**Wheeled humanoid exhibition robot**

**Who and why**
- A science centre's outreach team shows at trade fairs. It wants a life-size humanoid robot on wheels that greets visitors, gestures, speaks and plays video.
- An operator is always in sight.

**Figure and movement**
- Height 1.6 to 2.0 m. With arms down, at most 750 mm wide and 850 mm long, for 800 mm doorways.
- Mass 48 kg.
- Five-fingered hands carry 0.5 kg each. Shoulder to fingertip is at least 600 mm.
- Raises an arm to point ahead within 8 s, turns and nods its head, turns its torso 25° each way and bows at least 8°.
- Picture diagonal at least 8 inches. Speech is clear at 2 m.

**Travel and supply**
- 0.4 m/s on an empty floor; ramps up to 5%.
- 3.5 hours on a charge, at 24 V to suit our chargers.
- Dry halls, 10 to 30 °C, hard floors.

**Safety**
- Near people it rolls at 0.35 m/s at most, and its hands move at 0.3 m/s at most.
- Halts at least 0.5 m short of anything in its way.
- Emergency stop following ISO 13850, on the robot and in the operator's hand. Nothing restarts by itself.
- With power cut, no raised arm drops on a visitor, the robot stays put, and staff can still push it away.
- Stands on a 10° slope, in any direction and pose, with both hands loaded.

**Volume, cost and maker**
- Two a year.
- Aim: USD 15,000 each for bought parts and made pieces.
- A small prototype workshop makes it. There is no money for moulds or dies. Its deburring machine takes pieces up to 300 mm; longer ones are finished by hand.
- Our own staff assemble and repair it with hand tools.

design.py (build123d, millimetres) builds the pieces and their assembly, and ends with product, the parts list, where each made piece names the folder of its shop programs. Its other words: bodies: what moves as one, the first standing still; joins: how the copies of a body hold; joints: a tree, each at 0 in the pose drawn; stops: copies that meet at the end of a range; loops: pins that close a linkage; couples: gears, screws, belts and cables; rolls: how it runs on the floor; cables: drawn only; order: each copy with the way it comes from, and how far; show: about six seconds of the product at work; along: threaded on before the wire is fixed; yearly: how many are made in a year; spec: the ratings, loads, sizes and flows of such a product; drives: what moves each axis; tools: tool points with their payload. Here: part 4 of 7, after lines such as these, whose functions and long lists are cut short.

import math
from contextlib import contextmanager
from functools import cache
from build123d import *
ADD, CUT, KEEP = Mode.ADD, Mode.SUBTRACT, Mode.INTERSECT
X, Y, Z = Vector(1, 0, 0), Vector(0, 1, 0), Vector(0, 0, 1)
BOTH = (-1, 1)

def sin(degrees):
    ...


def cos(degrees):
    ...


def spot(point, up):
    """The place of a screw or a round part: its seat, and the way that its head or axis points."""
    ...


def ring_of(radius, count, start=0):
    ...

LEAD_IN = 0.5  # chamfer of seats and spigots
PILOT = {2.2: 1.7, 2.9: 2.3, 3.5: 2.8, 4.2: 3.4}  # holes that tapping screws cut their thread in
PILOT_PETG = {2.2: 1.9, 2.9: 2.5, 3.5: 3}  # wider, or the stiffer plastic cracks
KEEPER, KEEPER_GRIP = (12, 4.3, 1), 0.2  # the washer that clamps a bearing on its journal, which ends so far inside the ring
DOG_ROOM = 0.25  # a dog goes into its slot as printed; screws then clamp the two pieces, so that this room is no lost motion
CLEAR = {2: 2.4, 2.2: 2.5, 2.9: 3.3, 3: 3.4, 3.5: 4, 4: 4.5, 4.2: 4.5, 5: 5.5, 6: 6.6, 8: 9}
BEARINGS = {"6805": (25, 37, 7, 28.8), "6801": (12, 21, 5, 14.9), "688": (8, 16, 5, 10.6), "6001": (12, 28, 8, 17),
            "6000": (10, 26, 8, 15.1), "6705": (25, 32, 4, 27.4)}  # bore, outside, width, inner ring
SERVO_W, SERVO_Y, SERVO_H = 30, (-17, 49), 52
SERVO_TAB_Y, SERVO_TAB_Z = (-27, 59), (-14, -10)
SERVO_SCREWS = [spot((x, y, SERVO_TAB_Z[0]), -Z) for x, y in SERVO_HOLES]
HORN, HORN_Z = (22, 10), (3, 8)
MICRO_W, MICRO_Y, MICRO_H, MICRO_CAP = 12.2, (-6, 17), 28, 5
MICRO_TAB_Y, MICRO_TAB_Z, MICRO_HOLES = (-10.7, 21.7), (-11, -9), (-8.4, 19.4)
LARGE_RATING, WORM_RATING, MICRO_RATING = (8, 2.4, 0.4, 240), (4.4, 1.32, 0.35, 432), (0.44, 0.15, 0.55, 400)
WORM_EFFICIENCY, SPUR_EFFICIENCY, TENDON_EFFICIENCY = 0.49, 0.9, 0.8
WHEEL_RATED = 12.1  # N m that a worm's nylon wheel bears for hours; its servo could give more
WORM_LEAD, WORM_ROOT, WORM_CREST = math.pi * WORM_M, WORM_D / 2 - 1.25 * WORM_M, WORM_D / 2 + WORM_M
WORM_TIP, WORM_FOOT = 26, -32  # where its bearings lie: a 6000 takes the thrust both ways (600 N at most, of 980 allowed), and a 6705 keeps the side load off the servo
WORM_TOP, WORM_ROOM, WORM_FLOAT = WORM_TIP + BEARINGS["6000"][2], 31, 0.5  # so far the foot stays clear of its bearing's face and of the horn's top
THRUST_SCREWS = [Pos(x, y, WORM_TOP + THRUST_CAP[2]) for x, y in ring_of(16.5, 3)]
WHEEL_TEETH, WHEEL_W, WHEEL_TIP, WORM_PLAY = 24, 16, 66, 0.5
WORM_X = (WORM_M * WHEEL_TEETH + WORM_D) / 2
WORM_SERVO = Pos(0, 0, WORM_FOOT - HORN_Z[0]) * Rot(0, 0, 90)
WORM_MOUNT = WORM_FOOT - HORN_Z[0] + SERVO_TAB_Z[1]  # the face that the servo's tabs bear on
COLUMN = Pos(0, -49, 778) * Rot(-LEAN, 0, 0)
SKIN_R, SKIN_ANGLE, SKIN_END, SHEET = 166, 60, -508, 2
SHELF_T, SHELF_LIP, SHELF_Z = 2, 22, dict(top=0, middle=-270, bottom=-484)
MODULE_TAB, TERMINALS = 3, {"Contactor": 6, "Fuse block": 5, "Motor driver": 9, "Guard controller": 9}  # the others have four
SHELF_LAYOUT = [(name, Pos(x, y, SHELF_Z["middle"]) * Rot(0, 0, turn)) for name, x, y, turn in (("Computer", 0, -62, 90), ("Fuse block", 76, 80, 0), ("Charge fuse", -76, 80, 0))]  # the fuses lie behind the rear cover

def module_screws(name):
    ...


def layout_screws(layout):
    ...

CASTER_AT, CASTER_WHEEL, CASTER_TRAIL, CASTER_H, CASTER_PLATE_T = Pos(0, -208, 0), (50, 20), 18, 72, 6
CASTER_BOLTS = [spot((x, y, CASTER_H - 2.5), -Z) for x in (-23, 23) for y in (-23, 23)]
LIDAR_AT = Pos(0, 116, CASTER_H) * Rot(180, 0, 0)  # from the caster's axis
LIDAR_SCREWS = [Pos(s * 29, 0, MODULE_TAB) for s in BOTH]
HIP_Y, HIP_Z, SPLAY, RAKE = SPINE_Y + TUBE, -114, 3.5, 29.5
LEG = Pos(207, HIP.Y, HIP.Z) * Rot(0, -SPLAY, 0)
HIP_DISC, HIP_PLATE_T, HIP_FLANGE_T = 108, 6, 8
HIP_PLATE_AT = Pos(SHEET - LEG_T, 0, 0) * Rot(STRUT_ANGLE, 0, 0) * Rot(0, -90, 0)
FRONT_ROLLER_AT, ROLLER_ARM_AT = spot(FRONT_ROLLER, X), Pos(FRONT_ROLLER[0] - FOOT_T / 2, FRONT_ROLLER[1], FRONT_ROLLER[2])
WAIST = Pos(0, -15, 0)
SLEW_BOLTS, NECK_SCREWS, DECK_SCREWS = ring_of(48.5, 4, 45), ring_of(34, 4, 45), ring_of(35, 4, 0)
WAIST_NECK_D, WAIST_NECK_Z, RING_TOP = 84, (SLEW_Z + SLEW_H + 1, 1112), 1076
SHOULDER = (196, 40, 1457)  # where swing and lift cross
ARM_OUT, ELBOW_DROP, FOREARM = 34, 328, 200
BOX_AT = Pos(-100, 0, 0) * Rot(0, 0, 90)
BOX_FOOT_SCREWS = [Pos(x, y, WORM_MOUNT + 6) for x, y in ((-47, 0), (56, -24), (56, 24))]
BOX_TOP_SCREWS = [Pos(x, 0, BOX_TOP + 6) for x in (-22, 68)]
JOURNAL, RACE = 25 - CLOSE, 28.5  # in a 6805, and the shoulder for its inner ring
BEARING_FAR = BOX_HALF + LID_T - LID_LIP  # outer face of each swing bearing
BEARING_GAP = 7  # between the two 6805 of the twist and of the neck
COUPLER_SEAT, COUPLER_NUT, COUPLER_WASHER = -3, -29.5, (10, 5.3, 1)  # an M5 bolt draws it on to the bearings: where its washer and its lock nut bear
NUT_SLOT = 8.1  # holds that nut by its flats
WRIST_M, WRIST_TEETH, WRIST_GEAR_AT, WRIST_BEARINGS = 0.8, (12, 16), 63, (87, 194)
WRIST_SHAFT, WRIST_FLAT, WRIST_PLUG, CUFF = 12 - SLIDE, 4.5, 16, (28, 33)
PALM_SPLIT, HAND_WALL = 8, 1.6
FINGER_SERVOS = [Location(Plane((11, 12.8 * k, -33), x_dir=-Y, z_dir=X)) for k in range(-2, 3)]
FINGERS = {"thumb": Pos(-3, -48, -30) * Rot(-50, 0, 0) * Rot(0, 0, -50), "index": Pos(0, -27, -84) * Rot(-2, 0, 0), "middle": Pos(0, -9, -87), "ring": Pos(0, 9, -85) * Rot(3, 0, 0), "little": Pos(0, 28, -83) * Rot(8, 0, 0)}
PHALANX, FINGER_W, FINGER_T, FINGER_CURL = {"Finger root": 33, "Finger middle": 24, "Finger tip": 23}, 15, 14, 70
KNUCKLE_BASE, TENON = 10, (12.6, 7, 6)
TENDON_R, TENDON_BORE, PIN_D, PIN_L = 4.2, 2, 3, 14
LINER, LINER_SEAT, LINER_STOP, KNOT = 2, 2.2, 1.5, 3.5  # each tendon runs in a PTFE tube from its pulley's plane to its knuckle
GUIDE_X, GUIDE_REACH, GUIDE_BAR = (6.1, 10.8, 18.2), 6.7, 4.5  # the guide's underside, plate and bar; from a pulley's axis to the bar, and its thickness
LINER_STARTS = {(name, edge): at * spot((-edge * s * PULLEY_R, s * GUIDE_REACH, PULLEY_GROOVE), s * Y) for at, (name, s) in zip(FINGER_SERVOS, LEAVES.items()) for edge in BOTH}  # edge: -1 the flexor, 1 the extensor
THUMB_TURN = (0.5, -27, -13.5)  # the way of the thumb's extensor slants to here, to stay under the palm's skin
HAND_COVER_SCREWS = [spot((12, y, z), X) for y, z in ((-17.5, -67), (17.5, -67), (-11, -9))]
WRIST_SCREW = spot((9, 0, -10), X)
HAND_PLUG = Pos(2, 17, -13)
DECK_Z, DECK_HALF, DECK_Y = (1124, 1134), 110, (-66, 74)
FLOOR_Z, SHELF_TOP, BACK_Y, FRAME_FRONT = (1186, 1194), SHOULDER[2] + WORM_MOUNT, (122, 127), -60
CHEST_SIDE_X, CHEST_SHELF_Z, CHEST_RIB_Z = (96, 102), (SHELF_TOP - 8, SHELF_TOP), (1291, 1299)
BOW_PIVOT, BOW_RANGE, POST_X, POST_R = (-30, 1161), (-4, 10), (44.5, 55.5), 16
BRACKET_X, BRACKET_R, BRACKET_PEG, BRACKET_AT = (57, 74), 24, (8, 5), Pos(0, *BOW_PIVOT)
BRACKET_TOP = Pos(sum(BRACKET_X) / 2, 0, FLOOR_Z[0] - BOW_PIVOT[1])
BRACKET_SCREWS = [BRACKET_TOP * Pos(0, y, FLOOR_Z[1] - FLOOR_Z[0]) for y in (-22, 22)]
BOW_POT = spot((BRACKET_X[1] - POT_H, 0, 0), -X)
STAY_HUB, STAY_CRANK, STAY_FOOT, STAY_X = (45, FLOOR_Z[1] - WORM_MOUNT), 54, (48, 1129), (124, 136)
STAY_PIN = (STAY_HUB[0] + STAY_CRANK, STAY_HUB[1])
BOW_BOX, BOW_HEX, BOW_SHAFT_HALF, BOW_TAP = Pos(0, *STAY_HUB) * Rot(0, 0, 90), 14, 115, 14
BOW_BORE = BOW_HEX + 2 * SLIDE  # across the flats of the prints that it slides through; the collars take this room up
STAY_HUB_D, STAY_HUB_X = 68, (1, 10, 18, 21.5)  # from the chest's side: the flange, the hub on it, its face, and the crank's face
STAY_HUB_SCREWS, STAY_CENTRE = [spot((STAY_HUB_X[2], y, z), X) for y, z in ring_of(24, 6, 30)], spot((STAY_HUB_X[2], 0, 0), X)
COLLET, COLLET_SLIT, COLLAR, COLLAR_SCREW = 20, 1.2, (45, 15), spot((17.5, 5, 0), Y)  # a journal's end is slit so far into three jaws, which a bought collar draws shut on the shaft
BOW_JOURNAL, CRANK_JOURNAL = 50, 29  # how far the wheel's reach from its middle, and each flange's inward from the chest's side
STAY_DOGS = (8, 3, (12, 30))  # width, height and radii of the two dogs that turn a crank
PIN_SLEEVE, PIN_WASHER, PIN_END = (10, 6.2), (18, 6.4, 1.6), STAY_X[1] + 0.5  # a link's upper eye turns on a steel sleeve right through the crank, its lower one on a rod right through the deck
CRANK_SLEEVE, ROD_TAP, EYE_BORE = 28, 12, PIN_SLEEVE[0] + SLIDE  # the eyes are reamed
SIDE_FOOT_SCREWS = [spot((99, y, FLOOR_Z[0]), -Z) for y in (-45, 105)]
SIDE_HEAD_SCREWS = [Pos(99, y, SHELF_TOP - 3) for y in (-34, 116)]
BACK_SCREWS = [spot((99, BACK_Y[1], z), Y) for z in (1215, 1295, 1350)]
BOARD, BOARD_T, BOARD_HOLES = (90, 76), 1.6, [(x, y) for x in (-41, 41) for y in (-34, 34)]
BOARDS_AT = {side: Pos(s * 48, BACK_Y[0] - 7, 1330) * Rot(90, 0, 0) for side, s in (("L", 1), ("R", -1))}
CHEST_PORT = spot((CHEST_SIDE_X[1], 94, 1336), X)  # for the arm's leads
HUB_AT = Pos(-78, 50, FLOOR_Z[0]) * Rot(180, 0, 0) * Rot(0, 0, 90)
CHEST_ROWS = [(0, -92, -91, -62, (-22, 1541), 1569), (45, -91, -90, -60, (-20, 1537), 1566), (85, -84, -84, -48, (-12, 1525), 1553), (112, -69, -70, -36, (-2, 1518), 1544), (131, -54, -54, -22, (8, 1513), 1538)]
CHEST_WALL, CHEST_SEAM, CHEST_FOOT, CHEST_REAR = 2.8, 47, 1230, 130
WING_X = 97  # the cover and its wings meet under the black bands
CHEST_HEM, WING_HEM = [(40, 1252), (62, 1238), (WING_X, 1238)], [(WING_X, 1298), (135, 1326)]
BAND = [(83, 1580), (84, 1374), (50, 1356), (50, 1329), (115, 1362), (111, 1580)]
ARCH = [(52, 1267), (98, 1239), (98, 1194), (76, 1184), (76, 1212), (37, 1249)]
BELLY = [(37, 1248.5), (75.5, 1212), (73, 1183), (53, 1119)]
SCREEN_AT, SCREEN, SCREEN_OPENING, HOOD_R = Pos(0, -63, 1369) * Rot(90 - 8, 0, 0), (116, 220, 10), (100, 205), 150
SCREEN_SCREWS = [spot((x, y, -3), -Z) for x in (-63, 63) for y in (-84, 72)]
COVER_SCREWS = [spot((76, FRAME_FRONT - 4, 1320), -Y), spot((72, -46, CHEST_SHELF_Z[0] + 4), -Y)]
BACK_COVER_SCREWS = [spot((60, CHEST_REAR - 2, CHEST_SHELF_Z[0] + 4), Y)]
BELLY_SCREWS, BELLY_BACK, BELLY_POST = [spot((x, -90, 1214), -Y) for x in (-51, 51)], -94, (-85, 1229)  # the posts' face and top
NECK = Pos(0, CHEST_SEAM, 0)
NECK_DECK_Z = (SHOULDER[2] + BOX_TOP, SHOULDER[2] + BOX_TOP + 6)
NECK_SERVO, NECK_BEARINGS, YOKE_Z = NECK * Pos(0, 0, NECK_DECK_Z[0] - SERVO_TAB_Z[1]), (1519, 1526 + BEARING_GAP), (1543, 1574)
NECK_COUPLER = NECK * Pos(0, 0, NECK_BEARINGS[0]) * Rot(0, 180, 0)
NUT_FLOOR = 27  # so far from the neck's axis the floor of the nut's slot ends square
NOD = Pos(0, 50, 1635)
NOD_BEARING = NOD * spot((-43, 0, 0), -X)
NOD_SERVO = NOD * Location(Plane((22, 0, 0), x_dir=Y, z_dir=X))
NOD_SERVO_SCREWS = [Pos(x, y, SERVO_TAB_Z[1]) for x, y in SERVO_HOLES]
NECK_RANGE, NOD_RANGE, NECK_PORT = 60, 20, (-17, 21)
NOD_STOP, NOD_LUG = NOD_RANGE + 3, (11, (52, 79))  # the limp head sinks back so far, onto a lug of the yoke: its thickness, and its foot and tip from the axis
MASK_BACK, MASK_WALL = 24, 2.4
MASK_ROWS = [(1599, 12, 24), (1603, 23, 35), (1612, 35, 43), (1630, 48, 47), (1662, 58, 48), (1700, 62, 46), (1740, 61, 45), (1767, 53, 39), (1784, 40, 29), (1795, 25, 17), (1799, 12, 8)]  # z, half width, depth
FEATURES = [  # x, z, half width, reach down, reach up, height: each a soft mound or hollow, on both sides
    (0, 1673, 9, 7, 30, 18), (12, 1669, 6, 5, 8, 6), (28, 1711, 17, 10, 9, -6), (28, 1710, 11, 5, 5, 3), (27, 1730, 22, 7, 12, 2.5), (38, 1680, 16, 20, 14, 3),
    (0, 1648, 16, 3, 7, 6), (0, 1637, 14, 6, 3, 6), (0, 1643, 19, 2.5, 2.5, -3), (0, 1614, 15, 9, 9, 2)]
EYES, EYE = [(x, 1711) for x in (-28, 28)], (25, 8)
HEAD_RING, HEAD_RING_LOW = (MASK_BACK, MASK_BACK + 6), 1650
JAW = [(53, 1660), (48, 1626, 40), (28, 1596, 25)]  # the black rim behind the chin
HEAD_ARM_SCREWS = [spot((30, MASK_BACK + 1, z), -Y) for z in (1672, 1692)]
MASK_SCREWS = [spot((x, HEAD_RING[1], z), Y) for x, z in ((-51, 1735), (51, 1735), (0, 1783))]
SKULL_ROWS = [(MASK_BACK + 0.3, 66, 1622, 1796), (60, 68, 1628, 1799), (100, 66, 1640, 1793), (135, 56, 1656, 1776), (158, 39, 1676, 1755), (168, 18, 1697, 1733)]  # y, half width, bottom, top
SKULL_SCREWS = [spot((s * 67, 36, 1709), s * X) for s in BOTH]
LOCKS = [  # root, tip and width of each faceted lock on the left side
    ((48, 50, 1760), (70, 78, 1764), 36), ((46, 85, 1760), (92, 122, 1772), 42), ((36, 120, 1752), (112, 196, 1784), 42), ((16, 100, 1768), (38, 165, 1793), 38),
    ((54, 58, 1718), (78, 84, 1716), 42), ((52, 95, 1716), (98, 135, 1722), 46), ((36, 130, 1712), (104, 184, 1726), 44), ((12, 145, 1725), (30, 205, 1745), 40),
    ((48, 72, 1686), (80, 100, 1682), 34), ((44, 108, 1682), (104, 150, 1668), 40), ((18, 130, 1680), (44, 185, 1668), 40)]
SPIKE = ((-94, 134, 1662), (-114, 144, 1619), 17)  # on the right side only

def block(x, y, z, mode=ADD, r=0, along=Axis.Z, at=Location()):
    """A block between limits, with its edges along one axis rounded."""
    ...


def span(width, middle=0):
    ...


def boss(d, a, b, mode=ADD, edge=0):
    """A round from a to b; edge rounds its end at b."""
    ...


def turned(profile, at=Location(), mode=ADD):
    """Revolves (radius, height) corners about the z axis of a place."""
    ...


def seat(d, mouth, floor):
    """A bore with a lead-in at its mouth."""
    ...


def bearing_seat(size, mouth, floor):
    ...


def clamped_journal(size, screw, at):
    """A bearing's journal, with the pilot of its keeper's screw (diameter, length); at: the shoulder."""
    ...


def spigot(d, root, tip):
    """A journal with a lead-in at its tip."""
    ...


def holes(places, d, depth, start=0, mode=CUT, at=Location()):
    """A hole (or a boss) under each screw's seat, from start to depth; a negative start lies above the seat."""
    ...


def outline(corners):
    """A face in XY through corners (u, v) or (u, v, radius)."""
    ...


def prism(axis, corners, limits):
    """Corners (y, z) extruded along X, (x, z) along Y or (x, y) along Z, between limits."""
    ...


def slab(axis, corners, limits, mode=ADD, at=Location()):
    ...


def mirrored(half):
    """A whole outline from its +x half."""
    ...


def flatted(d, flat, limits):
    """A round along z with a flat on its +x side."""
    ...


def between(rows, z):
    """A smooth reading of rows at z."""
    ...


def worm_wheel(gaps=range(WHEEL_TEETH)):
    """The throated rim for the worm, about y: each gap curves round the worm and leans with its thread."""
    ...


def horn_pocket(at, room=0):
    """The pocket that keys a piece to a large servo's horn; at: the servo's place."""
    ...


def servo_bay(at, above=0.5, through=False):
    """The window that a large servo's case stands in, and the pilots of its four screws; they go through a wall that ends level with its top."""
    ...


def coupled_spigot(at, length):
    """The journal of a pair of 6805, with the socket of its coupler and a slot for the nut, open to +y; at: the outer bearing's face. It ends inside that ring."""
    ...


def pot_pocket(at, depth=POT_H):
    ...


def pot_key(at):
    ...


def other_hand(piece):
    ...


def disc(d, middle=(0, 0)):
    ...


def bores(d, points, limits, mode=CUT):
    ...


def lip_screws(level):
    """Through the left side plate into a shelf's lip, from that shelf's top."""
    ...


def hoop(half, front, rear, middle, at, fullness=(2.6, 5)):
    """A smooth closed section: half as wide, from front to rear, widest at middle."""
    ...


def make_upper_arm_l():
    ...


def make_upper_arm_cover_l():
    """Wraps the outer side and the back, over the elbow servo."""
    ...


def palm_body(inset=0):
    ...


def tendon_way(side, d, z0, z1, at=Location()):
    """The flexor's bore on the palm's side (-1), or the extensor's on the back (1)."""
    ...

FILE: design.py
@cache
def make_tendon_guide_l():
    """Sits round the five servos' necks, under the hand's cover, and holds each liner in line with its pulley's groove."""
    (low, plate, high), middle, reach = GUIDE_X, FINGER_SERVOS[0].position.Z, GUIDE_REACH + GUIDE_BAR
    with BuildPart() as part:
        block((low, plate), span(64.6), (middle - reach, middle + reach - 0.4), r=1, along=Axis.X)
        block((plate, high), span(64.6), (middle - reach, middle - GUIDE_REACH), r=1, along=Axis.X)
        block((plate, high), span(13.4, FINGER_SERVOS[0].position.Y), (middle + GUIDE_REACH, middle + reach - 0.4), r=1, along=Axis.X)
        holes(FINGER_SERVOS, 11.8, MICRO_CAP)
        holes(LINER_STARTS.values(), LINER_STOP, 0, -GUIDE_BAR)
        holes(LINER_STARTS.values(), LINER_SEAT, -1.5, -GUIDE_BAR)
    return part.part


@cache
def make_palm_l():
    ledge = (FINGER_SERVOS[0] * Pos(0, 0, MICRO_TAB_Z[0])).position.X
    with BuildPart() as part:
        add(palm_body())
        block((PALM_SPLIT, 30), span(90), (1, -90), CUT)
        boss(14.5, (0, 0, -1), (0, 0, FOREARM - WRIST_BEARINGS[1]))
        for name, at in FINGERS.items():
            block(span(FINGER_T + 1), span(FINGER_W), (KNUCKLE_BASE, KNUCKLE_BASE + 13), r=4, at=at)
            block(span(20), span(FINGER_W + (4 if name == "little" else 1)), (0, KNUCKLE_BASE), CUT, at=at)  # the little finger's seat runs out through the palm's edge
            block(span(TENON[0] + 0.2), span(TENON[1] + 0.2), (0, KNUCKLE_BASE + TENON[2] + 0.3), CUT, r=2, at=at)
            tendon_way(-1, LINER_SEAT + 0.4, 0, 30 if name == "thumb" else 24, at)
            if name == "thumb":
                boss(LINER_SEAT + 1.6, (at * Pos(TENDON_R - 0.1, 0, KNUCKLE_BASE + TENON[2] - 1)).position, THUMB_TURN, CUT)
            else:
                tendon_way(1, LINER_SEAT + 0.4, 0, 24, at)
        block((PALM_SPLIT, 30), span(72), (-1, -73.2), CUT)
        for at in FINGER_SERVOS:
            block(span(MICRO_W + 0.8), (MICRO_Y[0] - 0.2, MICRO_Y[1] + 0.2), (-40, 0), CUT, at=at)
            holes([Pos(0, y, MICRO_TAB_Z[1]) for y in MICRO_HOLES], PILOT[2.2], 7.5, at=at)
            block((-2.6, -6.2), (MICRO_Y[0] - 2.2, MICRO_Y[0]), (-MICRO_H + 4, 0), CUT, at=at)  # its lead slides down here as it goes in
        block((ledge, 30), span(65), (-21.8, -56), CUT)
        block((-6.5, 30), span(65), (-55.5, -65), CUT)  # trough of the liners
        holes(HAND_COVER_SCREWS[:2], 5.5, 12, 4, ADD)
        block((-14, -8), span(65), (-18, -28), CUT)  # and of the servos' leads
        block((-10, 30), (-29, -15.5), (-10, -22), CUT)  # the thumb's liners turn here
        block((-14, 30), (9, 25), (-18, -21.9), CUT)
        block((-4, 30), span(12.1, HAND_PLUG.position.Y), span(10.1, HAND_PLUG.position.Z), CUT)
        boss(5, (-1, 20, -13), (-1, 40, -13), CUT)
        seat(WRIST_SHAFT + 0.3, (0, 0, 6), (0, 0, 0))
        add(flatted(WRIST_SHAFT + 0.3, WRIST_FLAT + 0.05, (-WRIST_PLUG - 0.5, 0)).moved(Rot(0, 0, 90)), mode=CUT)
        holes([WRIST_SCREW], CLEAR[2.9], 18)
        holes(HAND_COVER_SCREWS, PILOT[2.2], 10.5)
    return part.part


@cache
def make_hand_cover_l():
    with BuildPart() as room:
        add(palm_body(HAND_WALL))
        block(span(60), span(80), (-4, -64), KEEP)
        holes([*HAND_COVER_SCREWS, WRIST_SCREW], 8.5, 20, -20)
    with BuildPart() as part:
        add(palm_body())
        block((PALM_SPLIT, 30), span(90), (-1, -72), KEEP)
        add(room.part, mode=CUT)
        holes(HAND_COVER_SCREWS, CLEAR[2.2], 5)
        holes(HAND_COVER_SCREWS, 5, 0, -12)
        holes([WRIST_SCREW], CLEAR[2.9], 5)
        holes([WRIST_SCREW], 6.2, 0, -14)
        block((0, 30), (6, HAND_PLUG.position.Y + 6.2), (HAND_PLUG.position.Z + 5.2, -25), CUT)  # the window over the lead's plug
    return part.part


@cache
def make_hand_plug():
    with BuildPart() as part:
        block((-6, 15), span(12), span(10))
        block((11, 15), span(9), span(6), CUT)
    return part.part


@cache
def make_service_plug():
    with BuildPart() as part:
        block(span(8), span(6), (-14, 0), r=1)
        block(span(6), span(4), (-14, -8), CUT)
    return part.part


@cache
def make_upper_arm_r():
    return other_hand(make_upper_arm_l())


@cache
def make_upper_arm_cover_r():
    return other_hand(make_upper_arm_cover_l())


@cache
def make_palm_r():
    return other_hand(make_palm_l())


@cache
def make_hand_cover_r():
    return other_hand(make_hand_cover_l())


@cache
def make_tendon_guide_r():
    return other_hand(make_tendon_guide_l())


# ============================================================ CHEST
def both_sides(places):
    return [spot((s * (p := at.position).X, p.Y, p.Z), (s * (v := (at * Pos(0, 0, 1)).position - p).X, v.Y, v.Z)) for s in BOTH for at in places]


def swing_box_at(s):
    return Pos(s * (SHOULDER[0] + BOX_AT.position.X), *SHOULDER[1:]) * Rot(0, 0, 90)


def servo_slot(box_at):
    """The slot that a worm box's servo hangs through, and the pilots of the box's feet."""
    block((-19, 71), span(33), (WORM_MOUNT - 15, WORM_MOUNT), CUT, at=box_at)
    holes(BOX_FOOT_SCREWS, PILOT_PETG[3.5], 15, at=box_at)


def hexagon(across_flats):
    return ring_of(across_flats / 2 / cos(30), 6)


def crank_turn(bow):
    """How far the cranks turn down for the chest to bow so far."""
    foot = (BRACKET_AT * Rot(-bow, 0, 0) * BRACKET_AT.inverse() * Pos(0, *STAY_FOOT)).position
    y, z = foot.Y - STAY_HUB[0], foot.Z - STAY_HUB[1]
    reach, link = math.hypot(y, z), math.dist(STAY_PIN, STAY_FOOT)
    return -math.degrees(math.atan2(z, y) + math.acos((STAY_CRANK ** 2 + reach ** 2 - link ** 2) / (2 * STAY_CRANK * reach)))


def collet(end):
    """The three jaws that grip the cross shaft, open as it slides in; end: the journal's, with z outward and x toward a corner of the hexagon."""
    seat(BOW_HEX / cos(30) + 0.4, end.position, (end * Pos(0, 0, -1)).position)
    for turn in (0, 120, 240):
        block((0, JOURNAL), span(COLLET_SLIT), (-COLLET, 0), CUT, at=end * Rot(0, 0, turn))


DECK_SCREW_PLACES = [WAIST * Pos(x, y, WAIST_NECK_Z[1] + 6) for x, y in DECK_SCREWS]

@cache
def make_waist_deck():
    low, (y, z) = WAIST_NECK_Z[1], BOW_PIVOT
    with BuildPart() as part:
        block(span(2 * DECK_HALF), DECK_Y, DECK_Z, r=14)
        turned([(0, low), (WAIST_NECK_D / 2, low), (WAIST_NECK_D / 2 + 9, DECK_Z[0]), (0, DECK_Z[0])], WAIST)
        boss(20, (-DECK_HALF, *STAY_FOOT), (DECK_HALF, *STAY_FOOT))  # the rib that carries the links' rod
        for s in BOTH:
            slab("X", [(y - 28, DECK_Z[1]), (STAY_FOOT[0], DECK_Z[1]), (y + POST_R, z), (y - POST_R, z)], [s * x for x in POST_X])
            boss(2 * POST_R, (s * POST_X[0], y, z), (s * POST_X[1], y, z))
            boss(RACE, (s * POST_X[1], y, z), (s * BRACKET_X[0], y, z))
            spigot(JOURNAL, (s * BRACKET_X[0], y, z), (s * (BRACKET_X[0] + BEARINGS["6805"][2]), y, z))
        for s in BOTH:
            seat(EYE_BORE, (s * DECK_HALF, *STAY_FOOT), (0, *STAY_FOOT))
            holes([Pos(s * 75, *STAY_FOOT)], 5, 0, -20)  # lets the powder out, and the rod's adhesive in
        pot_key(BRACKET_AT * BOW_POT)
        turned([(0, low), (27, low), (27, DECK_Z[1]), (0, DECK_Z[1])], WAIST, CUT)
        holes(DECK_SCREW_PLACES, CLEAR[3.5], 6)
        holes(DECK_SCREW_PLACES, 7.5, 0, -20)
    return part.part


@cache
def make_bow_bracket():
    """Hangs under the chest's floor and holds a trunnion's bearing; the left one also holds the potentiometer."""
    (inner, outer), top = BRACKET_X, BRACKET_TOP.position
    floor = inner + BEARINGS["6805"][2]
    with BuildPart() as part:
        slab("X", [(-28, top.Z), (-BRACKET_R, 0), (BRACKET_R, 0), (28, top.Z)], BRACKET_X)
        boss(2 * BRACKET_R, (inner, 0, 0), (outer, 0, 0))
        spigot(BRACKET_PEG[0], top, top + Z * BRACKET_PEG[1])
        bearing_seat("6805", (inner, 0, 0), (floor, 0, 0))
        boss(33, (inner, 0, 0), (floor + 1.5, 0, 0), CUT)
        pot_pocket(BOW_POT)
        holes(BRACKET_SCREWS, PILOT[3.5], 20)
    return part.part


@cache
def make_chest_floor():
    with BuildPart() as part:
        block(span(216), (FRAME_FRONT - 4, BACK_Y[0]), FLOOR_Z, r=4)
        block(span(116), (-17, -11), (FLOOR_Z[1], FLOOR_Z[1] + 14))  # a rib beside the worm box's foot
        for screw in BELLY_SCREWS:
            block(span(12, screw.position.X), (BELLY_POST[0], FRAME_FRONT), (FLOOR_Z[0], BELLY_POST[1]))
        block(span(72), (-50, -20), FLOOR_Z, CUT, r=12)  # the leads pass close to the bow's axis
        servo_slot(BOW_BOX)
        holes(both_sides([BRACKET_AT * screw for screw in BRACKET_SCREWS] + SIDE_FOOT_SCREWS), CLEAR[3.5], 8)
        holes(both_sides([BRACKET_AT * BRACKET_TOP]), BRACKET_PEG[0] + 0.2, 0, -8)
        holes(BELLY_SCREWS, PILOT_PETG[2.9], 15)
        holes(module_screws("USB hub"), PILOT_PETG[2.9], 12, at=HUB_AT)
    return part.part


@cache
def make_chest_side_l():
    low, high = FLOOR_Z[1], CHEST_SHELF_Z[0]
    with BuildPart() as part:
        slab("X", [(FRAME_FRONT, low), (BACK_Y[0], low), (BACK_Y[0], high), (111, high), (111, 1364, 5), (18, 1364, 5), (18, high), (-42, high), (FRAME_FRONT, 1350)], CHEST_SIDE_X)
        block((CHEST_SIDE_X[1], 114), (FRAME_FRONT + 6, BACK_Y[0]), CHEST_RIB_Z)
        block((70, CHEST_SIDE_X[0]), (FRAME_FRONT, FRAME_FRONT + 12), span(12, COVER_SCREWS[0].position.Z))
        holes(SIDE_FOOT_SCREWS, 9, 22, 8, ADD)
        holes(SIDE_HEAD_SCREWS, 9, 20, 5, ADD)
        holes(BACK_SCREWS, 9, 17, 5, ADD)
        holes(SIDE_FOOT_SCREWS + SIDE_HEAD_SCREWS, PILOT[3.5], 20)
        holes(BACK_SCREWS + COVER_SCREWS[:1], PILOT[2.9], 14)
        boss(50, (CHEST_SIDE_X[0] - 4, *STAY_HUB), (CHEST_SIDE_X[0], *STAY_HUB))
        bearing_seat("6805", (CHEST_SIDE_X[1], *STAY_HUB), (CHEST_SIDE_X[1] - BEARINGS["6805"][2], *STAY_HUB))
        boss(33, (CHEST_SIDE_X[0] - 4, *STAY_HUB), (CHEST_SIDE_X[1], *STAY_HUB), CUT)
        for z in (1222, 1236, 1250):
            block(CHEST_SIDE_X, span(16, -8), span(4, z), CUT, r=1.9, along=Axis.X)
        holes([CHEST_PORT], 20, 7)
    return part.part


@cache
def make_chest_side_r():
    return other_hand(make_chest_side_l())


@cache
def make_chest_shelf():
    with BuildPart() as part:
        slab("Z", mirrored([(62, -36), (66, -42), (104, -42), (126, -22), (126, BACK_Y[0])]), CHEST_SHELF_Z)
        block(span(110), (-12, 100), CHEST_SHELF_Z, CUT, r=16)
        for s in BOTH:
            servo_slot(swing_box_at(s))
        holes(both_sides(SIDE_HEAD_SCREWS), CLEAR[3.5], 6)
        holes(both_sides(SIDE_HEAD_SCREWS), 7.2, 0, -4)
        holes(both_sides(COVER_SCREWS[1:] + BACK_COVER_SCREWS), PILOT_PETG[2.9], 17.5)
    return part.part


def board_screws(side):
    return [BOARDS_AT[side] * Pos(x, y, BOARD_T) for x, y in BOARD_HOLES]


@cache
def make_back_plate():
    with BuildPart() as part:
        block(span(216), BACK_Y, (FLOOR_Z[0], CHEST_SHELF_Z[0] - 4), r=6, along=Axis.Y)
        for side in BOARDS_AT:
            holes(board_screws(side), 7, 9, BOARD_T, ADD)
            holes(board_screws(side), PILOT_PETG[2.9], 10.5)
        for z in (*range(1212, 1280, 12), 1382):
            block(span(130), BACK_Y, span(4, z), CUT, r=1.9, along=Axis.Y)
        holes(both_sides(BACK_SCREWS), CLEAR[2.9], 6)
    return part.part


@cache
def make_servo_board():
    with BuildPart() as part:
        block(span(BOARD[0]), span(BOARD[1]), (0, BOARD_T))
        bores(3.2, BOARD_HOLES, (0, BOARD_T))
    return part.part


@cache
def make_bow_wheel():
    """Both journals run on through the lids and end in jaws."""
    near = BEARING_FAR - BEARINGS["6805"][2]
    with BuildPart() as part:
        add(worm_wheel())
        boss(RACE, (0, -near, 0), (0, near, 0))
        for s in BOTH:
            spigot(JOURNAL, (0, s * near, 0), (0, s * BOW_JOURNAL, 0))
            collet(Location(Plane((0, s * BOW_JOURNAL, 0), x_dir=X, z_dir=s * Y)))
        slab("Y", hexagon(BOW_BORE), span(2 * BOW_JOURNAL), CUT)
    return part.part


@cache
def make_shaft_collar():
    """Bought; slit on its +x side."""
    (outside, width), seat_y = COLLAR, COLLAR_SCREW.position.Y
    with BuildPart() as part:
        Cylinder(outside / 2, width)
        Hole(JOURNAL / 2)
        block((0, outside), span(1.6), span(width), CUT)
        holes([COLLAR_SCREW], 10.4, 0, -outside)
        holes([COLLAR_SCREW], CLEAR[6], seat_y)
        holes([COLLAR_SCREW], 6, outside)
    return part.part


@cache
def make_link_rod():
    with BuildPart() as part:
        boss(PIN_SLEEVE[0], (-PIN_END, 0, 0), (PIN_END, 0, 0))
        for s in BOTH:
            turned([(0, 0), (3, 0), (3, -ROD_TAP), (2.5, -ROD_TAP), (2.5, -ROD_TAP - 4), (0, -ROD_TAP - 5.5)], spot((s * PIN_END, 0, 0), s * X), CUT)
    return part.part


@cache
def make_bow_shaft():
    with BuildPart() as part:
        slab("X", hexagon(BOW_HEX), span(2 * BOW_SHAFT_HALF))
        for s in BOTH:
            turned([(0, 0), (2.5, 0), (2.5, -BOW_TAP), (2.1, -BOW_TAP), (2.1, -BOW_TAP - 4), (0, -BOW_TAP - 5.3)], spot((s * BOW_SHAFT_HALF, 0, 0), s * X), CUT)
    return part.part


@cache
def make_crank_flange():
    """Is clamped on the cross shaft and runs in the chest side's bearing; its shoulder stays clear, so that nothing is clamped through the balls."""
    (back, face), (wide, high, (inner, outer)) = STAY_HUB_X[:2], STAY_DOGS
    half = (wide - DOG_ROOM) / 2
    with BuildPart() as part:
        boss(STAY_HUB_D, (back, 0, 0), (face, 0, 0))
        boss(RACE, (0.2, 0, 0), (back, 0, 0))
        spigot(JOURNAL, (0.2, 0, 0), (-CRANK_JOURNAL, 0, 0))
        for s in BOTH:
            slab("Y", [(face, -half), (face + high - LEAD_IN, -half), (face + high, LEAD_IN - half), (face + high, half - LEAD_IN), (face + high - LEAD_IN, half), (face, half)], (s * inner, s * outer))
        collet(Location(Plane((-CRANK_JOURNAL, 0, 0), x_dir=Y, z_dir=-X)))
        slab("X", hexagon(BOW_BORE), (-CRANK_JOURNAL, face), CUT)
        seat(BOW_HEX / cos(30) + 0.4, (face, 0, 0), (face - 1, 0, 0))
        holes(STAY_HUB_SCREWS, PILOT[4.2], 17)
    return part.part


@cache
def make_stay_hub():
    """The crank."""
    (_, back, face, reach), (wide, high, (inner, outer)) = STAY_HUB_X, STAY_DOGS
    head, behind = [(STAY_CRANK + 18, -22, 10), (STAY_CRANK + 18, 22, 10)], PIN_END - CRANK_SLEEVE - CHEST_SIDE_X[1]
    with BuildPart() as part:
        boss(STAY_HUB_D, (back, 0, 0), (face, 0, 0), edge=3)
        slab("X", [(-12, -9, 8), *head, (-12, 9, 8)], (back, reach))
        slab("X", [(STAY_HUB_D / 2 + 2, -15), *head, (STAY_HUB_D / 2 + 2, 15)], (behind, back))
        slab("X", hexagon(BOW_BORE), (back, BOW_SHAFT_HALF - CHEST_SIDE_X[1]), CUT)
        for s in BOTH:
            block((back, back + high + 0.3), (s * (inner - 0.3), s * (outer + 0.3)), span(wide), CUT)
        holes(STAY_HUB_SCREWS, CLEAR[4.2], 9)
        holes([STAY_CENTRE], CLEAR[5], 9)
        holes([*STAY_HUB_SCREWS, STAY_CENTRE], 9, 0, -10)
        seat(EYE_BORE, (reach, STAY_CRANK, 0), (behind, STAY_CRANK, 0))
    return part.part


@cache
def make_stay_link():
    (top_y, top_z), (foot_y, foot_z) = STAY_PIN, STAY_FOOT
    limits = span(STAY_X[1] - STAY_X[0])
    with BuildPart() as part:
        slab("X", [(top_y - 20, top_z + 18, 10), (top_y + 20, top_z + 18, 10), (top_y + 6, foot_z + 4, 14), (foot_y, foot_z - 14), (foot_y + 8, foot_z + 16), (top_y - 26, foot_z + 30, 10)], limits)
        boss(46, (limits[0], *STAY_FOOT), (limits[1], *STAY_FOOT))
        for eye in (STAY_PIN, STAY_FOOT):
            for x in limits:
                seat(EYE_BORE, (x, *eye), (0, *eye))
        holes([spot((limits[1], top_y - 2 - 2 * k, top_z - 32 - 18 * k), X) for k in range(4)], 5, 12)
    return part.part


@cache
def chest_body(out=0):
    """The chest's outer shape, or one that lies so far outside it."""
    wires = []
    for x, belly, breast, collar, (y, z), top in [(-r[0], *r[1:]) for r in CHEST_ROWS[:0:-1]] + CHEST_ROWS:
        x += out * int(x / CHEST_ROWS[-1][0])
        points = [(belly - out, CHEST_FOOT - 60), (belly - out, 1280), (breast - out, 1365), (collar - out * 0.9, 1475 + out * 0.45), (y - out * 0.65, z + out * 0.75), (CHEST_SEAM, top + out), (105 + out * 0.6, top - 17 + out * 0.8), (CHEST_REAR - 2 + out, 1480), (CHEST_REAR + out, 1400), (CHEST_REAR + out, CHEST_FOOT - 60)]
        curve = Edge.make_spline([Vector(x, *p) for p in points], parameters=[0, 110, 195, 308, 382, 452, 512, 580, 660, 890])
        wires.append(Wire([curve, Edge.make_line(curve @ 1, curve @ 0)]))
    return Solid.make_loft(wires)


@cache
def chest_shell():
    with BuildPart() as part:
        add(chest_body())
        block(span(300), span(400), (CHEST_FOOT, 1600), KEEP)
        add(chest_body(-CHEST_WALL), mode=CUT)
        boss(78, NECK.position + Z * 1500, NECK.position + Z * 1600, CUT)
        for s in BOTH:
            slab("X", [(SHOULDER[1] - 62, 1100), (SHOULDER[1] - 62, 1400), (SHOULDER[1] - 44, SHOULDER[2] + 52, 40), (SHOULDER[1] + 76, SHOULDER[2] + 52, 30), (SHOULDER[1] + 76, 1100)], (s * 122, s * 140), CUT)
    return part.part


@cache
def make_chest_cover():
    width, height = SCREEN_OPENING
    screws = both_sides(COVER_SCREWS)
    with BuildPart() as inside:
        block(span(width + 8), span(height + 8), (0, 40), at=SCREEN_AT)
        holes(SCREEN_SCREWS, 9, 50, 3, ADD, SCREEN_AT)
        holes(screws, 11, 4, -50, ADD)
        add(chest_body(-1), mode=KEEP)
    with BuildPart() as part:
        add(chest_shell())
        slab("Y", mirrored([*CHEST_HEM, (WING_X, 1600)]), (-120, CHEST_SEAM - 0.2), KEEP)
        add(inside.part)
        hood = prism("X", [(height / 2 - 1, 0), (height / 2 + 12, 0), (height / 2 + 16, 9), (height / 2 + 9, 19, 3), (height / 2 - 1, 19)], span(width + 16))
        add((hood & prism("Z", disc(2 * HOOD_R, (0, height / 2 + 15 - HOOD_R)), (-1, 20))).moved(SCREEN_AT))
        block(span(width), span(height), (-1, 60), CUT, r=3, at=SCREEN_AT)
        block(span(SCREEN[0] + 1), span(SCREEN[1] + 1), (-20, 0), CUT, at=SCREEN_AT)
        holes(SCREEN_SCREWS, PILOT[2.9], 10.5, at=SCREEN_AT)
        holes(screws, CLEAR[2.9], 5)
        holes(screws, 6.5, 0, -60)
        holes([spot((s * 70, -100, z), -Y) for s in BOTH for z in (1440, 1478)], 4, 62)
    return part.part


@cache
def make_chest_wing_l():
    with BuildPart() as part:
        add(chest_shell())
        slab("Y", [*WING_HEM, (WING_HEM[1][0], 1600), (WING_X, 1600)], (-120, CHEST_SEAM - 0.2), KEEP)
    return part.part


@cache
def make_chest_wing_r():
    return other_hand(make_chest_wing_l())


@cache
def make_back_cover():
    screws = both_sides(BACK_COVER_SCREWS)
    with BuildPart() as part:
        add(chest_shell())
        block(span(300), (CHEST_SEAM + 0.2, 200), (CHEST_SHELF_Z[0] - 3.5, 1600), KEEP)
        holes(screws, 7.5, CHEST_REAR - 2 - BACK_Y[0], -1, ADD)
        holes(screws, CLEAR[2.9], 9)
        holes(screws, 6, 0, -5)
    return part.part


def chest_patch(corners, limits):
    add((chest_body(3) & prism("Y", corners, limits)) - chest_body(0.1))


@cache
def make_chest_band_l():
    with BuildPart() as part:
        chest_patch(BAND, (-120, CHEST_SEAM - 0.2))
        for z in (1382, 1412, 1442, 1470):
            block((89, 107), (-120, 0), span(6, z), CUT)
        holes([spot((x, -120, z), -Y) for x, z in ((98, 1398), (98, 1457), (72, 1354))], 5, 120)
    return part.part


@cache
def make_chest_band_r():
    return other_hand(make_chest_band_l())


@cache
def make_belly_arch():
    with BuildPart() as part:
        chest_patch(mirrored(ARCH), (-120, 0))
        holes([spot((s * 86, -120, 1228), -Y) for s in BOTH], 5, 120)
    return part.part


@cache
def make_belly_plate():
    with BuildPart() as part:
        slab("Z", mirrored([(58, -96), (78, -84), (78, -81), (57, -93)]), (1100, 1260))
        slab("Y", mirrored(BELLY), (-120, 0), KEEP)
        for screw in BELLY_SCREWS:
            x = screw.position.X
            block(span(10, x), (BELLY_BACK, BELLY_POST[0]), (FLOOR_Z[0] + 4, BELLY_POST[1]))
            slab("X", [(BELLY_BACK, DECK_Z[0]), (-84, DECK_Z[1] + 18), (-84, BELLY_POST[1]), (BELLY_BACK, BELLY_POST[1])], span(4, math.copysign(30, x)))  # stiffens the apron
        holes(BELLY_SCREWS, CLEAR[2.9], 6)
        holes(BELLY_SCREWS, 6.5, 0, -9)
        for k in range(6):
            for s in BOTH:
                block((s * 36, s * (61 - 2 * k)), (-120, 0), span(3, 1183 - 8.2 * k), CUT)
        block(span(52), (-120, -95), span(3, 1241), CUT)
    return part.part


@cache
def make_screen():
    with BuildPart() as part:
        block(span(SCREEN[0]), span(SCREEN[1]), (-SCREEN[2], 0), r=3)
        for screw in SCREEN_SCREWS:
            block(span(12, screw.position.X - math.copysign(1, screw.position.X)), span(10, screw.position.Y), (-3, 0))
        holes(SCREEN_SCREWS, CLEAR[2.9], 4)
    return part.part


# ============================================================ NECK AND HEAD
@cache
def make_neck_deck():
    lower, upper = NECK_BEARINGS
    top, centre = upper + 8, NECK.position
    with BuildPart() as part:
        block(span(212), (8, 113), NECK_DECK_Z, r=5)
        block(span(40), (14, 110), (NECK_DECK_Z[1], NECK_DECK_Z[1] + 11), r=5)
        for y in (12, 95):
            block(span(150), span(8, y), (NECK_DECK_Z[1], NECK_DECK_Z[1] + 8), r=2)
        boss(48, centre + Z * NECK_DECK_Z[1], centre + Z * top)
        servo_bay(NECK_SERVO)
        boss(37.6, centre + Z * NECK_DECK_Z[0], centre + Z * (lower - 1), CUT)
        bearing_seat("6805", centre + Z * (lower - 1), centre + Z * (lower + 7))
        bearing_seat("6805", centre + Z * top, centre + Z * upper)
        boss(33, centre + Z * lower, centre + Z * top, CUT)
        for s in BOTH:
            holes(BOX_TOP_SCREWS, CLEAR[3.5], 7, at=swing_box_at(s))
            block((s * 26, s * 56), (34, 90), NECK_DECK_Z, CUT, r=10)
    return part.part


@cache
def make_neck_yoke():
    centre, nod = NECK.position, NOD.position
    wall = [(NOD_SERVO * Pos(0, 0, SERVO_TAB_Z[0] - depth)).position.X for depth in (11, 0)]
    with BuildPart() as part:
        boss(RACE, centre + Z * (NECK_BEARINGS[1] + 7), centre + Z * YOKE_Z[0])
        turned([(0, YOKE_Z[0]), (20, YOKE_Z[0]), (36, YOKE_Z[0] + 8), (36, YOKE_Z[1] - 2), (34, YOKE_Z[1]), (0, YOKE_Z[1])], NECK)
        slab("X", [(nod.Y - 4, YOKE_Z[1]), (nod.Y + 21, YOKE_Z[1]), (nod.Y + 21, nod.Z + 61), (nod.Y - 19, nod.Z + 61), (nod.Y - 19, nod.Z - 20), (nod.Y - 4, nod.Z - 38)], wall)
        block((wall[0], 26), (nod.Y - 2, nod.Y + 17), (YOKE_Z[1], nod.Z - 38), r=3)
        block(wall, (HEAD_RING[1] - nod.Y, HEAD_RING[1] - nod.Y + NOD_LUG[0]), NOD_LUG[1], r=2, along=Axis.X, at=NOD * Rot(-NOD_STOP, 0, 0))  # meets the bar between the eyes
        slab("X", [(nod.Y - 4, YOKE_Z[1]), (nod.Y + 14, YOKE_Z[1]), (nod.Y + 11, nod.Z + 11, 10), (nod.Y - 11, nod.Z + 11, 10), (nod.Y - 11, nod.Z - 10), (nod.Y - 4, nod.Z - 26)], (-41, -32))
        block((-41, wall[0]), (nod.Y - 4, nod.Y + 11), (YOKE_Z[1], YOKE_Z[1] + 8))
        boss(10.5, nod - X * 41, nod - X * 43)
        clamped_journal("688", (3.5, 13), NOD_BEARING)
        block(span(SERVO_W + 0.6), (SERVO_Y[0] - 0.3, SERVO_Y[1] + 0.3), (-SERVO_H, 0), CUT, at=NOD_SERVO)
        block(span(8), (SERVO_Y[0] - 5, SERVO_Y[0]), (-SERVO_H, 0), CUT, at=NOD_SERVO)  # the servo's lead passes here as it goes in
        holes(NOD_SERVO_SCREWS, PILOT[2.9], 16, 4, at=NOD_SERVO)
        coupled_spigot(NECK_COUPLER, NECK_BEARINGS[1] + 7 - NECK_BEARINGS[0])
        block(span(NUT_SLOT), (NUT_FLOOR, 40), (COUPLER_NUT, 0), CUT, at=NECK_COUPLER)
        boss(11, centre + Vector(*NECK_PORT, YOKE_Z[0]), centre + Vector(*NECK_PORT, YOKE_Z[1]), CUT)  # for the head's leads
    return part.part


def relief(x, z):
    return sum(high * math.exp(-((x - s * fx) / wide) ** 2 - ((z - fz) / (up if z > fz else down)) ** 2) for fx, fz, wide, down, up, high in FEATURES for s in (BOTH if fx else (1,)))


def face_body(inset, heights, features):
    wires = []
    for z in heights:
        half, depth = between(MASK_ROWS, z)
        slope = math.hypot(1, min(abs(between(MASK_ROWS, z + 0.5)[0] - half) * 2, 2))
        half, depth, back = half - inset * slope, depth - inset * slope - 3 * bool(inset), MASK_BACK + inset
        across = [sin(a) * (0.55 + 0.45 * abs(sin(a))) for a in range(-90, 91, 6)]
        points = [Vector(u * half, back - (bulge := (1 - abs(u) ** 2.3) ** (1 / 2.3)) * (depth + inset) - features * relief(u * half, z) * min(1, 2 * bulge), z) for u in across]
        curve = Edge.make_spline(points, parameters=list(range(len(points))))
        wires.append(Wire([curve, Edge.make_line(curve @ 1, curve @ 0)]))
    return Solid.make_loft(wires)


@cache
def make_mask():
    low, high = MASK_ROWS[0][0], MASK_ROWS[-1][0]
    with BuildPart() as part:
        add(face_body(0, [low, low + 2, *range(low + 5, 1690, 4), *range(1693, high - 8, 6), high - 6, high - 2.5, high], 1))
        add(face_body(MASK_WALL, [low + 4, low + 8, *range(low + 15, high - 12, 12), high - 10, high - 6], 0), mode=CUT)
        holes(MASK_SCREWS, 9, 16, 6, ADD)
        for screw in MASK_SCREWS:
            p = screw.position
            block(*(((p.X, p.X * 1.15), (MASK_BACK - 6, MASK_BACK), span(6, p.Z)) if p.X else (span(6), (MASK_BACK - 5, MASK_BACK), (p.Z, p.Z + 12))))
        holes(MASK_SCREWS, PILOT[2.9], 14)
        for x, z in EYES:
            lids = Face(Wire([Edge.make_three_point_arc((x - EYE[0] / 2, z), (x, z + s * EYE[1] * (0.5 + 0.1 * s)), (x + EYE[0] / 2, z)) for s in BOTH]))
            slab("Y", lids, (-60, 5), CUT)
    return part.part


def skull_body(inset, rows=SKULL_ROWS):
    return Solid.make_loft([hoop(half - inset, low + inset, high - inset, (low + high) / 2, Pos(0, y - inset * (1 if k == len(rows) - 1 else 0.5 * (k == 0)), 0) * Rot(90, 0, 0), (2.4, 2.4)) for k, (y, half, low, high) in enumerate(rows)])


@cache
def make_head_frame():
    nod = NOD.position
    _, half, low, high = SKULL_ROWS[0]
    ring = lambda inset: Face(hoop(half - inset, low + inset, high - inset, (low + high) / 2, Location(), (2.4, 2.4)))
    with BuildPart() as part:
        slab("Y", ring(3), HEAD_RING)
        block((-34, 24), HEAD_RING, (1600, 1702), CUT)
        slab("Y", mirrored([(42, 1724, 6), (30, 1774, 15)]), HEAD_RING, CUT)
        block(span(200), HEAD_RING, (1500, HEAD_RING_LOW + 6), CUT)
        slab("Y", (outline(mirrored(JAW)) - outline(mirrored([(JAW[0][0] - 7, JAW[0][1]), *[(x - 5, z + 5, r - 5) for x, z, r in JAW[1:]]]))).face(), (HEAD_RING[0], HEAD_RING[0] + 3))
        slab("X", [(HEAD_RING[0], 1696), (HEAD_RING[1] + 6, 1696), (nod.Y + 13, nod.Z + 14), (nod.Y + 13, nod.Z - 13, 12), (nod.Y - 13, nod.Z - 13, 12), (HEAD_RING[0], HEAD_RING_LOW + 8)], (-50, -43))
        bearing_seat("688", nod - X * 43, nod - X * 48)
        boss(13, nod - X * 43, nod - X * 51, CUT)
        for s in BOTH:
            block((s * 54, s * 63), (HEAD_RING[1], 41), span(10, SKULL_SCREWS[0].position.Z))
        holes(SKULL_SCREWS, PILOT[2.9], 14)
        holes(MASK_SCREWS + HEAD_ARM_SCREWS, CLEAR[2.9], 7, -1)
        holes(HEAD_ARM_SCREWS, 6, 0, -2)
        holes([spot((x, HEAD_RING[0], z), -Y) for x, z in EYES], 12.1, 7)
    return part.part


@cache
def make_head_arm():
    nod = NOD.position
    with BuildPart() as part:
        slab("X", [(HEAD_RING[1], 1698), (HEAD_RING[1] + 12, 1698), (nod.Y + 15, nod.Z + 14), (nod.Y + 15, nod.Z - 15, 14), (nod.Y - 15, nod.Z - 15, 14), (HEAD_RING[1], HEAD_RING_LOW + 8)], (25.5, 35))
        horn_pocket(NOD_SERVO)
        boss(CLEAR[3], nod, nod + X * 40, CUT)
        holes(HEAD_ARM_SCREWS, PILOT_PETG[2.9], 14)
    return part.part


def lock(root, tip, width, inset=0):
    """A faceted tube that flares toward its tip."""
    at, length = Location(Plane(origin=root, z_dir=Vector(tip) - Vector(root), x_dir=Z.cross(Vector(tip) - Vector(root)))), (Vector(tip) - Vector(root)).length
    rows = ((0, 0.8), (0.55, 0.9), (0.62, 1), (0.9, 1), (1, 0.82)) if not inset else ((0.3, 0.8), (1.02, 0.78))
    return Solid.make_loft([Wire.make_polygon([(u, v * 1.12, t * length) for u, v in ring_of(f * width / 2 - inset, 6, 30)]).moved(at) for t, f in rows], ruled=True)


@cache
def make_skull():
    """The locks are hollow down to the shell, whose wall stays whole under them."""
    locks = [((s * a[0], *a[1:]), (s * b[0], *b[1:]), w) for a, b, w in LOCKS for s in BOTH]
    with BuildPart() as part:
        add([lock(*each) for each in [*locks, SPIKE]], clean=False)
        add([lock(*each, 2.2) for each in locks], mode=CUT, clean=False)
        add(skull_body(0), clean=False)
        add(skull_body(2.4), mode=CUT, clean=False)
        slab("X", [(0, 1600), (0, 1660), (88, 1660, 10), (100, 1600)], span(120), CUT)
        holes(SKULL_SCREWS, 9, 4, 0, ADD)
        holes(SKULL_SCREWS, CLEAR[2.9], 5)
        holes(SKULL_SCREWS, 7, 0, -30)
    return part.part


@cache
def make_camera():
    with BuildPart() as part:
        boss(12, (0, 0, -6), (0, 0, 26))
        block(span(18), span(14), (-9, -6))
        boss(7, (0, 0, 25), (0, 0, 26), CUT)
    return part.part


# ============================================================ ASSEMBLY: places, bodies, joints and order
PLACES, BODIES, JOINS, JOINTS, COUPLES, DRIVES, CABLES, TOOLS, STOPS, LOOPS, ORDER = {}, {"base": []}, [], [], [], [], [], [], [], [], []
HERE = Location()
BENCHES = [ORDER]  # the order, and the groups being built aside
# Machine screws without a lock nut go in with thread locker. Worms and spur gears are packed with a synthetic PTFE grease and run in.


def xyz(v):
    return [round(c, 4) for c in Vector(v)]


def point(at, local=(0, 0, 0)):
    return (at * Pos(*Vector(local))).position


def way(at, local=Z):
    return point(at, local) - at.position


def sided(at, s, turn=0):
    """A left-hand place, seen on side s. turn=180 for a piece that is symmetric about its XZ plane, not its YZ plane."""
    if s > 0:
        return at
    p, x, z = at.position, way(at, X), way(at, Z)
    return Location(Plane((-p.X, p.Y, p.Z), x_dir=(x.X, -x.Y, -x.Z), z_dir=(-z.X, z.Y, z.Z))) * Rot(0, 0, turn)


def copy_of(piece, at, body):
    PLACES.setdefault(piece, []).append(at)
    BODIES.setdefault(body, []).append(name := f"{piece}-{len(PLACES[piece])}")
    return name


def step(copies, comes=None, travel=60, **words):
    BENCHES[-1].append({"put": copies, **({"from": xyz(comes.normalized()), "travel": travel} if comes else {}), **words})


def put(piece, at, body, comes=None, travel=60, **words):
    step([name := copy_of(piece, at, body)], comes, travel, **words)
    return name

def screws(piece, places, body, aside=None, travel=None):
    """Screws go in along their own axes; those that point one way go in together. aside: the way that they are brought in by."""
    ways, travel = {}, travel or float(piece.rpartition("x")[2]) + 3
    for at in places:
        ways.setdefault(tuple(xyz(way(at))), []).append(copy_of(piece, at, body))
    for comes, copies in ways.items():
        if aside:
            step(copies, path=[xyz(Vector(comes) * (travel + 20)), xyz(aside)])
        else:
            step(copies, Vector(comes), travel)
    return [name for copies in ways.values() for name in copies]


def nuts(piece, seats, grip):
    """Nuts on the far side of what their screws clamp."""
    return screws(piece, [at * Pos(0, 0, -grip) * Rot(180, 0, 0) for at in seats], "base", travel=10)


def clinch_nuts(sheet, seats, grip, piece="Clinch nut M3"):
    JOINS.extend([nut, sheet, "press"] for nut in nuts(piece, seats, grip))


def grommet(sheet, at):
    JOINS.append([put("Grommet", at, "base", way(at), 15), sheet, "press"])


def glue(a, b):
    JOINS.append([a, b, "glue"])


def press(a, b):
    JOINS.append([a, b, "press"])


@contextmanager
def group(name, comes=None, travel=100, **words):
    BENCHES.append([])
    yield
    steps = BENCHES.pop()
    BENCHES[-1].append({"group": name, "steps": steps})
    step(["@" + name], comes, travel, **words)


def unit(pieces, places, bodies, comes=None, travel=60, **words):
    """The fixed and the moving part of a bought unit."""
    step(copies := [copy_of(*each) for each in zip(pieces, places, bodies)], comes, travel, **words)
    return copies


def bearing(size, at, outer, inner, comes=None, travel=30):
    return unit((f"Bearing {size} outer", f"Bearing {size} inner"), (at, at), (outer, inner), comes, travel)


def hinge(name, on, moves, at, axis, limits=None, pose=0, **words):
    JOINTS.append({"name": name, "type": "hinge", "on": on, "moves": moves, "at": xyz(at), "axis": xyz(axis), **({"range": [v - pose for v in limits]} if limits else {}), **words})


def drive(joint, by, rated, peak, speed, **words):
    DRIVES.append({"joint": joint, "by": by, "rated": rated, "peak": peak, "speed": speed, **words})


def geared(servo, ratio=1, efficiency=1):
    """A joint's rated torque, peak torque and speed under its rated load, from its servo's figures."""
    stall, rated, limit, free = servo
    return round(rated * ratio * efficiency, 2), round(limit * stall * ratio * efficiency, 2), round(free * (1 - rated / stall) / ratio, 1)


def cable(d, finish, *runs):
    """runs: (body, place, points in that place's frame); a point may carry its direction."""
    through = []
    for body, at, points in runs:
        for p in points:
            through.append([body, xyz(point(at, p[0])), xyz(way(at, p[1]).normalized())] if len(p) == 2 else [body, xyz(point(at, p))])
    CABLES.append({"d": d, "finish": finish, "through": through})


def on_side(s, *runs):
    """Runs that are given for the left side, laid on side s."""
    flip = lambda v: (s * v.X, v.Y, v.Z)
    return [(body, HERE, [(flip(point(at, p[0])), flip(way(at, p[1]))) if len(p) == 2 else flip(point(at, p)) for p in points]) for body, at, points in runs]


def large_servo(at, turn, on, output, comes, travel=70, pieces=("Large servo", "Servo horn")):
    parts = unit(pieces, (at, at * Rot(0, 0, turn)), (on, output), comes, travel)
    screws("Screw 2.9x13", [at * place for place in SERVO_SCREWS], on)
    return parts


def keeper(size, screw, bearing_at, body):
    """Clamps a bearing's inner ring, so that it takes thrust both ways."""
    at = bearing_at * Pos(0, 0, BEARINGS[size][2])
    put("Keeper", at, body, way(at), 25)
    screws(screw, [at * Pos(0, 0, KEEPER[2])], body, travel=30)


def bearing_pair(first_at, second_at, outer, inner, housing, travel):
    """Two 6805 go into a housing from opposite ends, with a spacer between them; the first is the lower."""
    up = way(first_at)
    glue(bearing("6805", first_at, outer, inner, -up, travel)[0], housing)
    put("Bearing spacer", second_at * Pos(0, 0, -BEARING_GAP), inner, up, travel)
    glue(bearing("6805", second_at, outer, inner, up, travel)[0], housing)


def coupler_nut(at, body):
    """Slides into its slot, which keeps it from turning."""
    put("Lock nut M5", at * Pos(0, 0, COUPLER_NUT) * Rot(180, 0, 0) * Rot(0, 0, 30), body, way(at, Y), 45)


def fit_coupler(at, body, travel):
    put("Coupler", at, body, way(at), travel)
    put("Washer M5", at * Pos(0, 0, COUPLER_SEAT), body, way(at), travel)
    screws("Bolt M5x35", [at * Pos(0, 0, COUPLER_SEAT + COUPLER_WASHER[2])], body, travel=travel + 35)


def worm_drive(joint, at, wheel_at, wheel, on, housing, travel=80):
    """Presses the 6705 onto a worm, screws it into mesh, and fits its thrust bearing and its servo. Nothing is bonded: with servo and keeper off, the worm screws out downward and brings its 6705 along."""
    mark = way(at.inverse() * wheel_at, X)
    turn, body = WHEEL_TEETH * math.degrees(math.atan2(-mark.Z, mark.X)), joint + " worm"
    axis, up = at * Pos(WORM_X, 0, 0), way(at)
    with group(body, -up, travel, lead=WORM_LEAD, at=xyz(axis.position)):
        worm = put("Worm", axis * Rot(0, 0, turn), body)
        for ring, seat_of in zip(bearing("6705", axis * Pos(0, 0, WORM_FOOT), on, body, -up, 10), (housing, worm)):
            press(ring, seat_of)
    press(bearing("6000", axis * Pos(0, 0, WORM_TIP), on, body, up, 20)[0], housing)
    keeper("6000", "Screw M4x10", axis * Pos(0, 0, WORM_TIP), body)
    put("Bearing cap", axis * Pos(0, 0, WORM_TOP), on, up, 15)
    screws("Screw 2.9x13", [axis * place for place in THRUST_SCREWS], on)
    put("Foot ring", axis * Pos(0, 0, WORM_FOOT - HORN_Z[0]), on, -up, travel)
    servo = large_servo(axis * WORM_SERVO, turn - 90, on, body, -up, 90, ("Worm servo", "Worm servo horn"))
    hinge(body, on, body, axis.position, up)
    COUPLES.append({"follows": body, "drive": joint, "ratio": WHEEL_TEETH, "between": [worm, wheel]})
    rated, peak, speed = geared(WORM_RATING, WHEEL_TEETH, WORM_EFFICIENCY)
    drive(joint, servo, min(rated, WHEEL_RATED), peak, speed)


def joint_pot(body_at, shaft_at, on, moves, seat, socket, comes, travel):
    """The case is bonded in its pocket and the D shaft in its socket, so that the reading has no lost motion."""
    case, shaft = unit(("Potentiometer", "Pot shaft"), (body_at, shaft_at), (on, moves), comes, travel)
    glue(case, seat)
    glue(shaft, socket)


def mesh_turn(pinion_at, gear_at, counts):
    """How far a pinion is turned to mesh with a gear whose axis points the same way."""
    bearing_of = lambda a, b: math.degrees(math.atan2((p := (a.inverse() * b).position).Y, p.X))
    return bearing_of(pinion_at, gear_at) + 180 / counts[0] + bearing_of(gear_at, pinion_at) * counts[1] / counts[0]


SIDES = (("L", 1), ("R", -1))


def on_both(frame, places):
    return [sided(frame * place, s) for s in BOTH for place in places]


def weld(a, b):
    JOINS.append([a, b, "weld"])  # MIG fillets


def fit_module(name, at, body="base", screw="Screw M3x8"):
    put(name, at, body, way(at), 50)
    screws(screw, [at * place for place in module_screws(name)], body)


def fit_frame():
    up, front = way(COLUMN), way(COLUMN, -Y)
    spine = put("Spine", COLUMN, "base")
    weld(put("Hip beam", COLUMN * Pos(0, HIP_Y, HIP_Z), "base", -front), spine)
    for s in BOTH:
        at = sided(LEG * HIP_PLATE_AT * Pos(0, 0, HIP_PLATE_T), s, 180)
        weld(put("Hip flange", at, "base", -way(at)), "Hip beam-1")
    for piece, level, comes, travel in (("Top shelf", "top", up, 300), ("Middle shelf", "middle", -up, 470), ("Bottom shelf", "bottom", -up, 260)):
        with group(f"{level} shelf", comes, travel):
            plate = put(piece, at := COLUMN * Pos(0, 0, SHELF_Z[level]), "base")
            clinch_nuts(plate, on_both(at, lip_screws(level)), SHEET + SHELF_T)
            if level == "middle":
                clinch_nuts(plate, [COLUMN * screw for screw in layout_screws(SHELF_LAYOUT)], MODULE_TAB + SHELF_T)
        weld(plate, spine)
    weld(put("Caster plate", CASTER_AT, "base", -Z, 30), spine)
    weld(outrigger := put("Outrigger", HERE, "base", Y, 60), "Caster plate-1")
    for s in BOTH:
        weld(put("Roller arm", sided(ROLLER_ARM_AT, s), "base", s * X, 30), outrigger)
    weld(put("Waist plate", WAIST, "base", Z, 30), spine)


def fit_caster():
    wheel_at = CASTER_AT * Pos(0, CASTER_TRAIL, CASTER_WHEEL[0] / 2) * Rot(0, 90, 0)
    unit(("Caster top", "Caster fork", "Caster wheel"), (CASTER_AT, CASTER_AT, wheel_at), ("base", "caster fork", "caster wheel"), -Y, 120)
    screws("Screw M6x10", [CASTER_AT * place for place in CASTER_BOLTS], "base")
    put("Lidar", at := CASTER_AT * LIDAR_AT, "base", -Z, 20)
    screws("Screw M3x8", [at * place for place in LIDAR_SCREWS], "base")
    hinge("caster swivel", "base", "caster fork", CASTER_AT.position + Z * CASTER_H, Z)
    hinge("caster wheel", "caster fork", "caster wheel", wheel_at.position, X)
    for side, s in SIDES:
        fit_roller(f"front roller {side}", FRONT_ROLLER_AT, s)
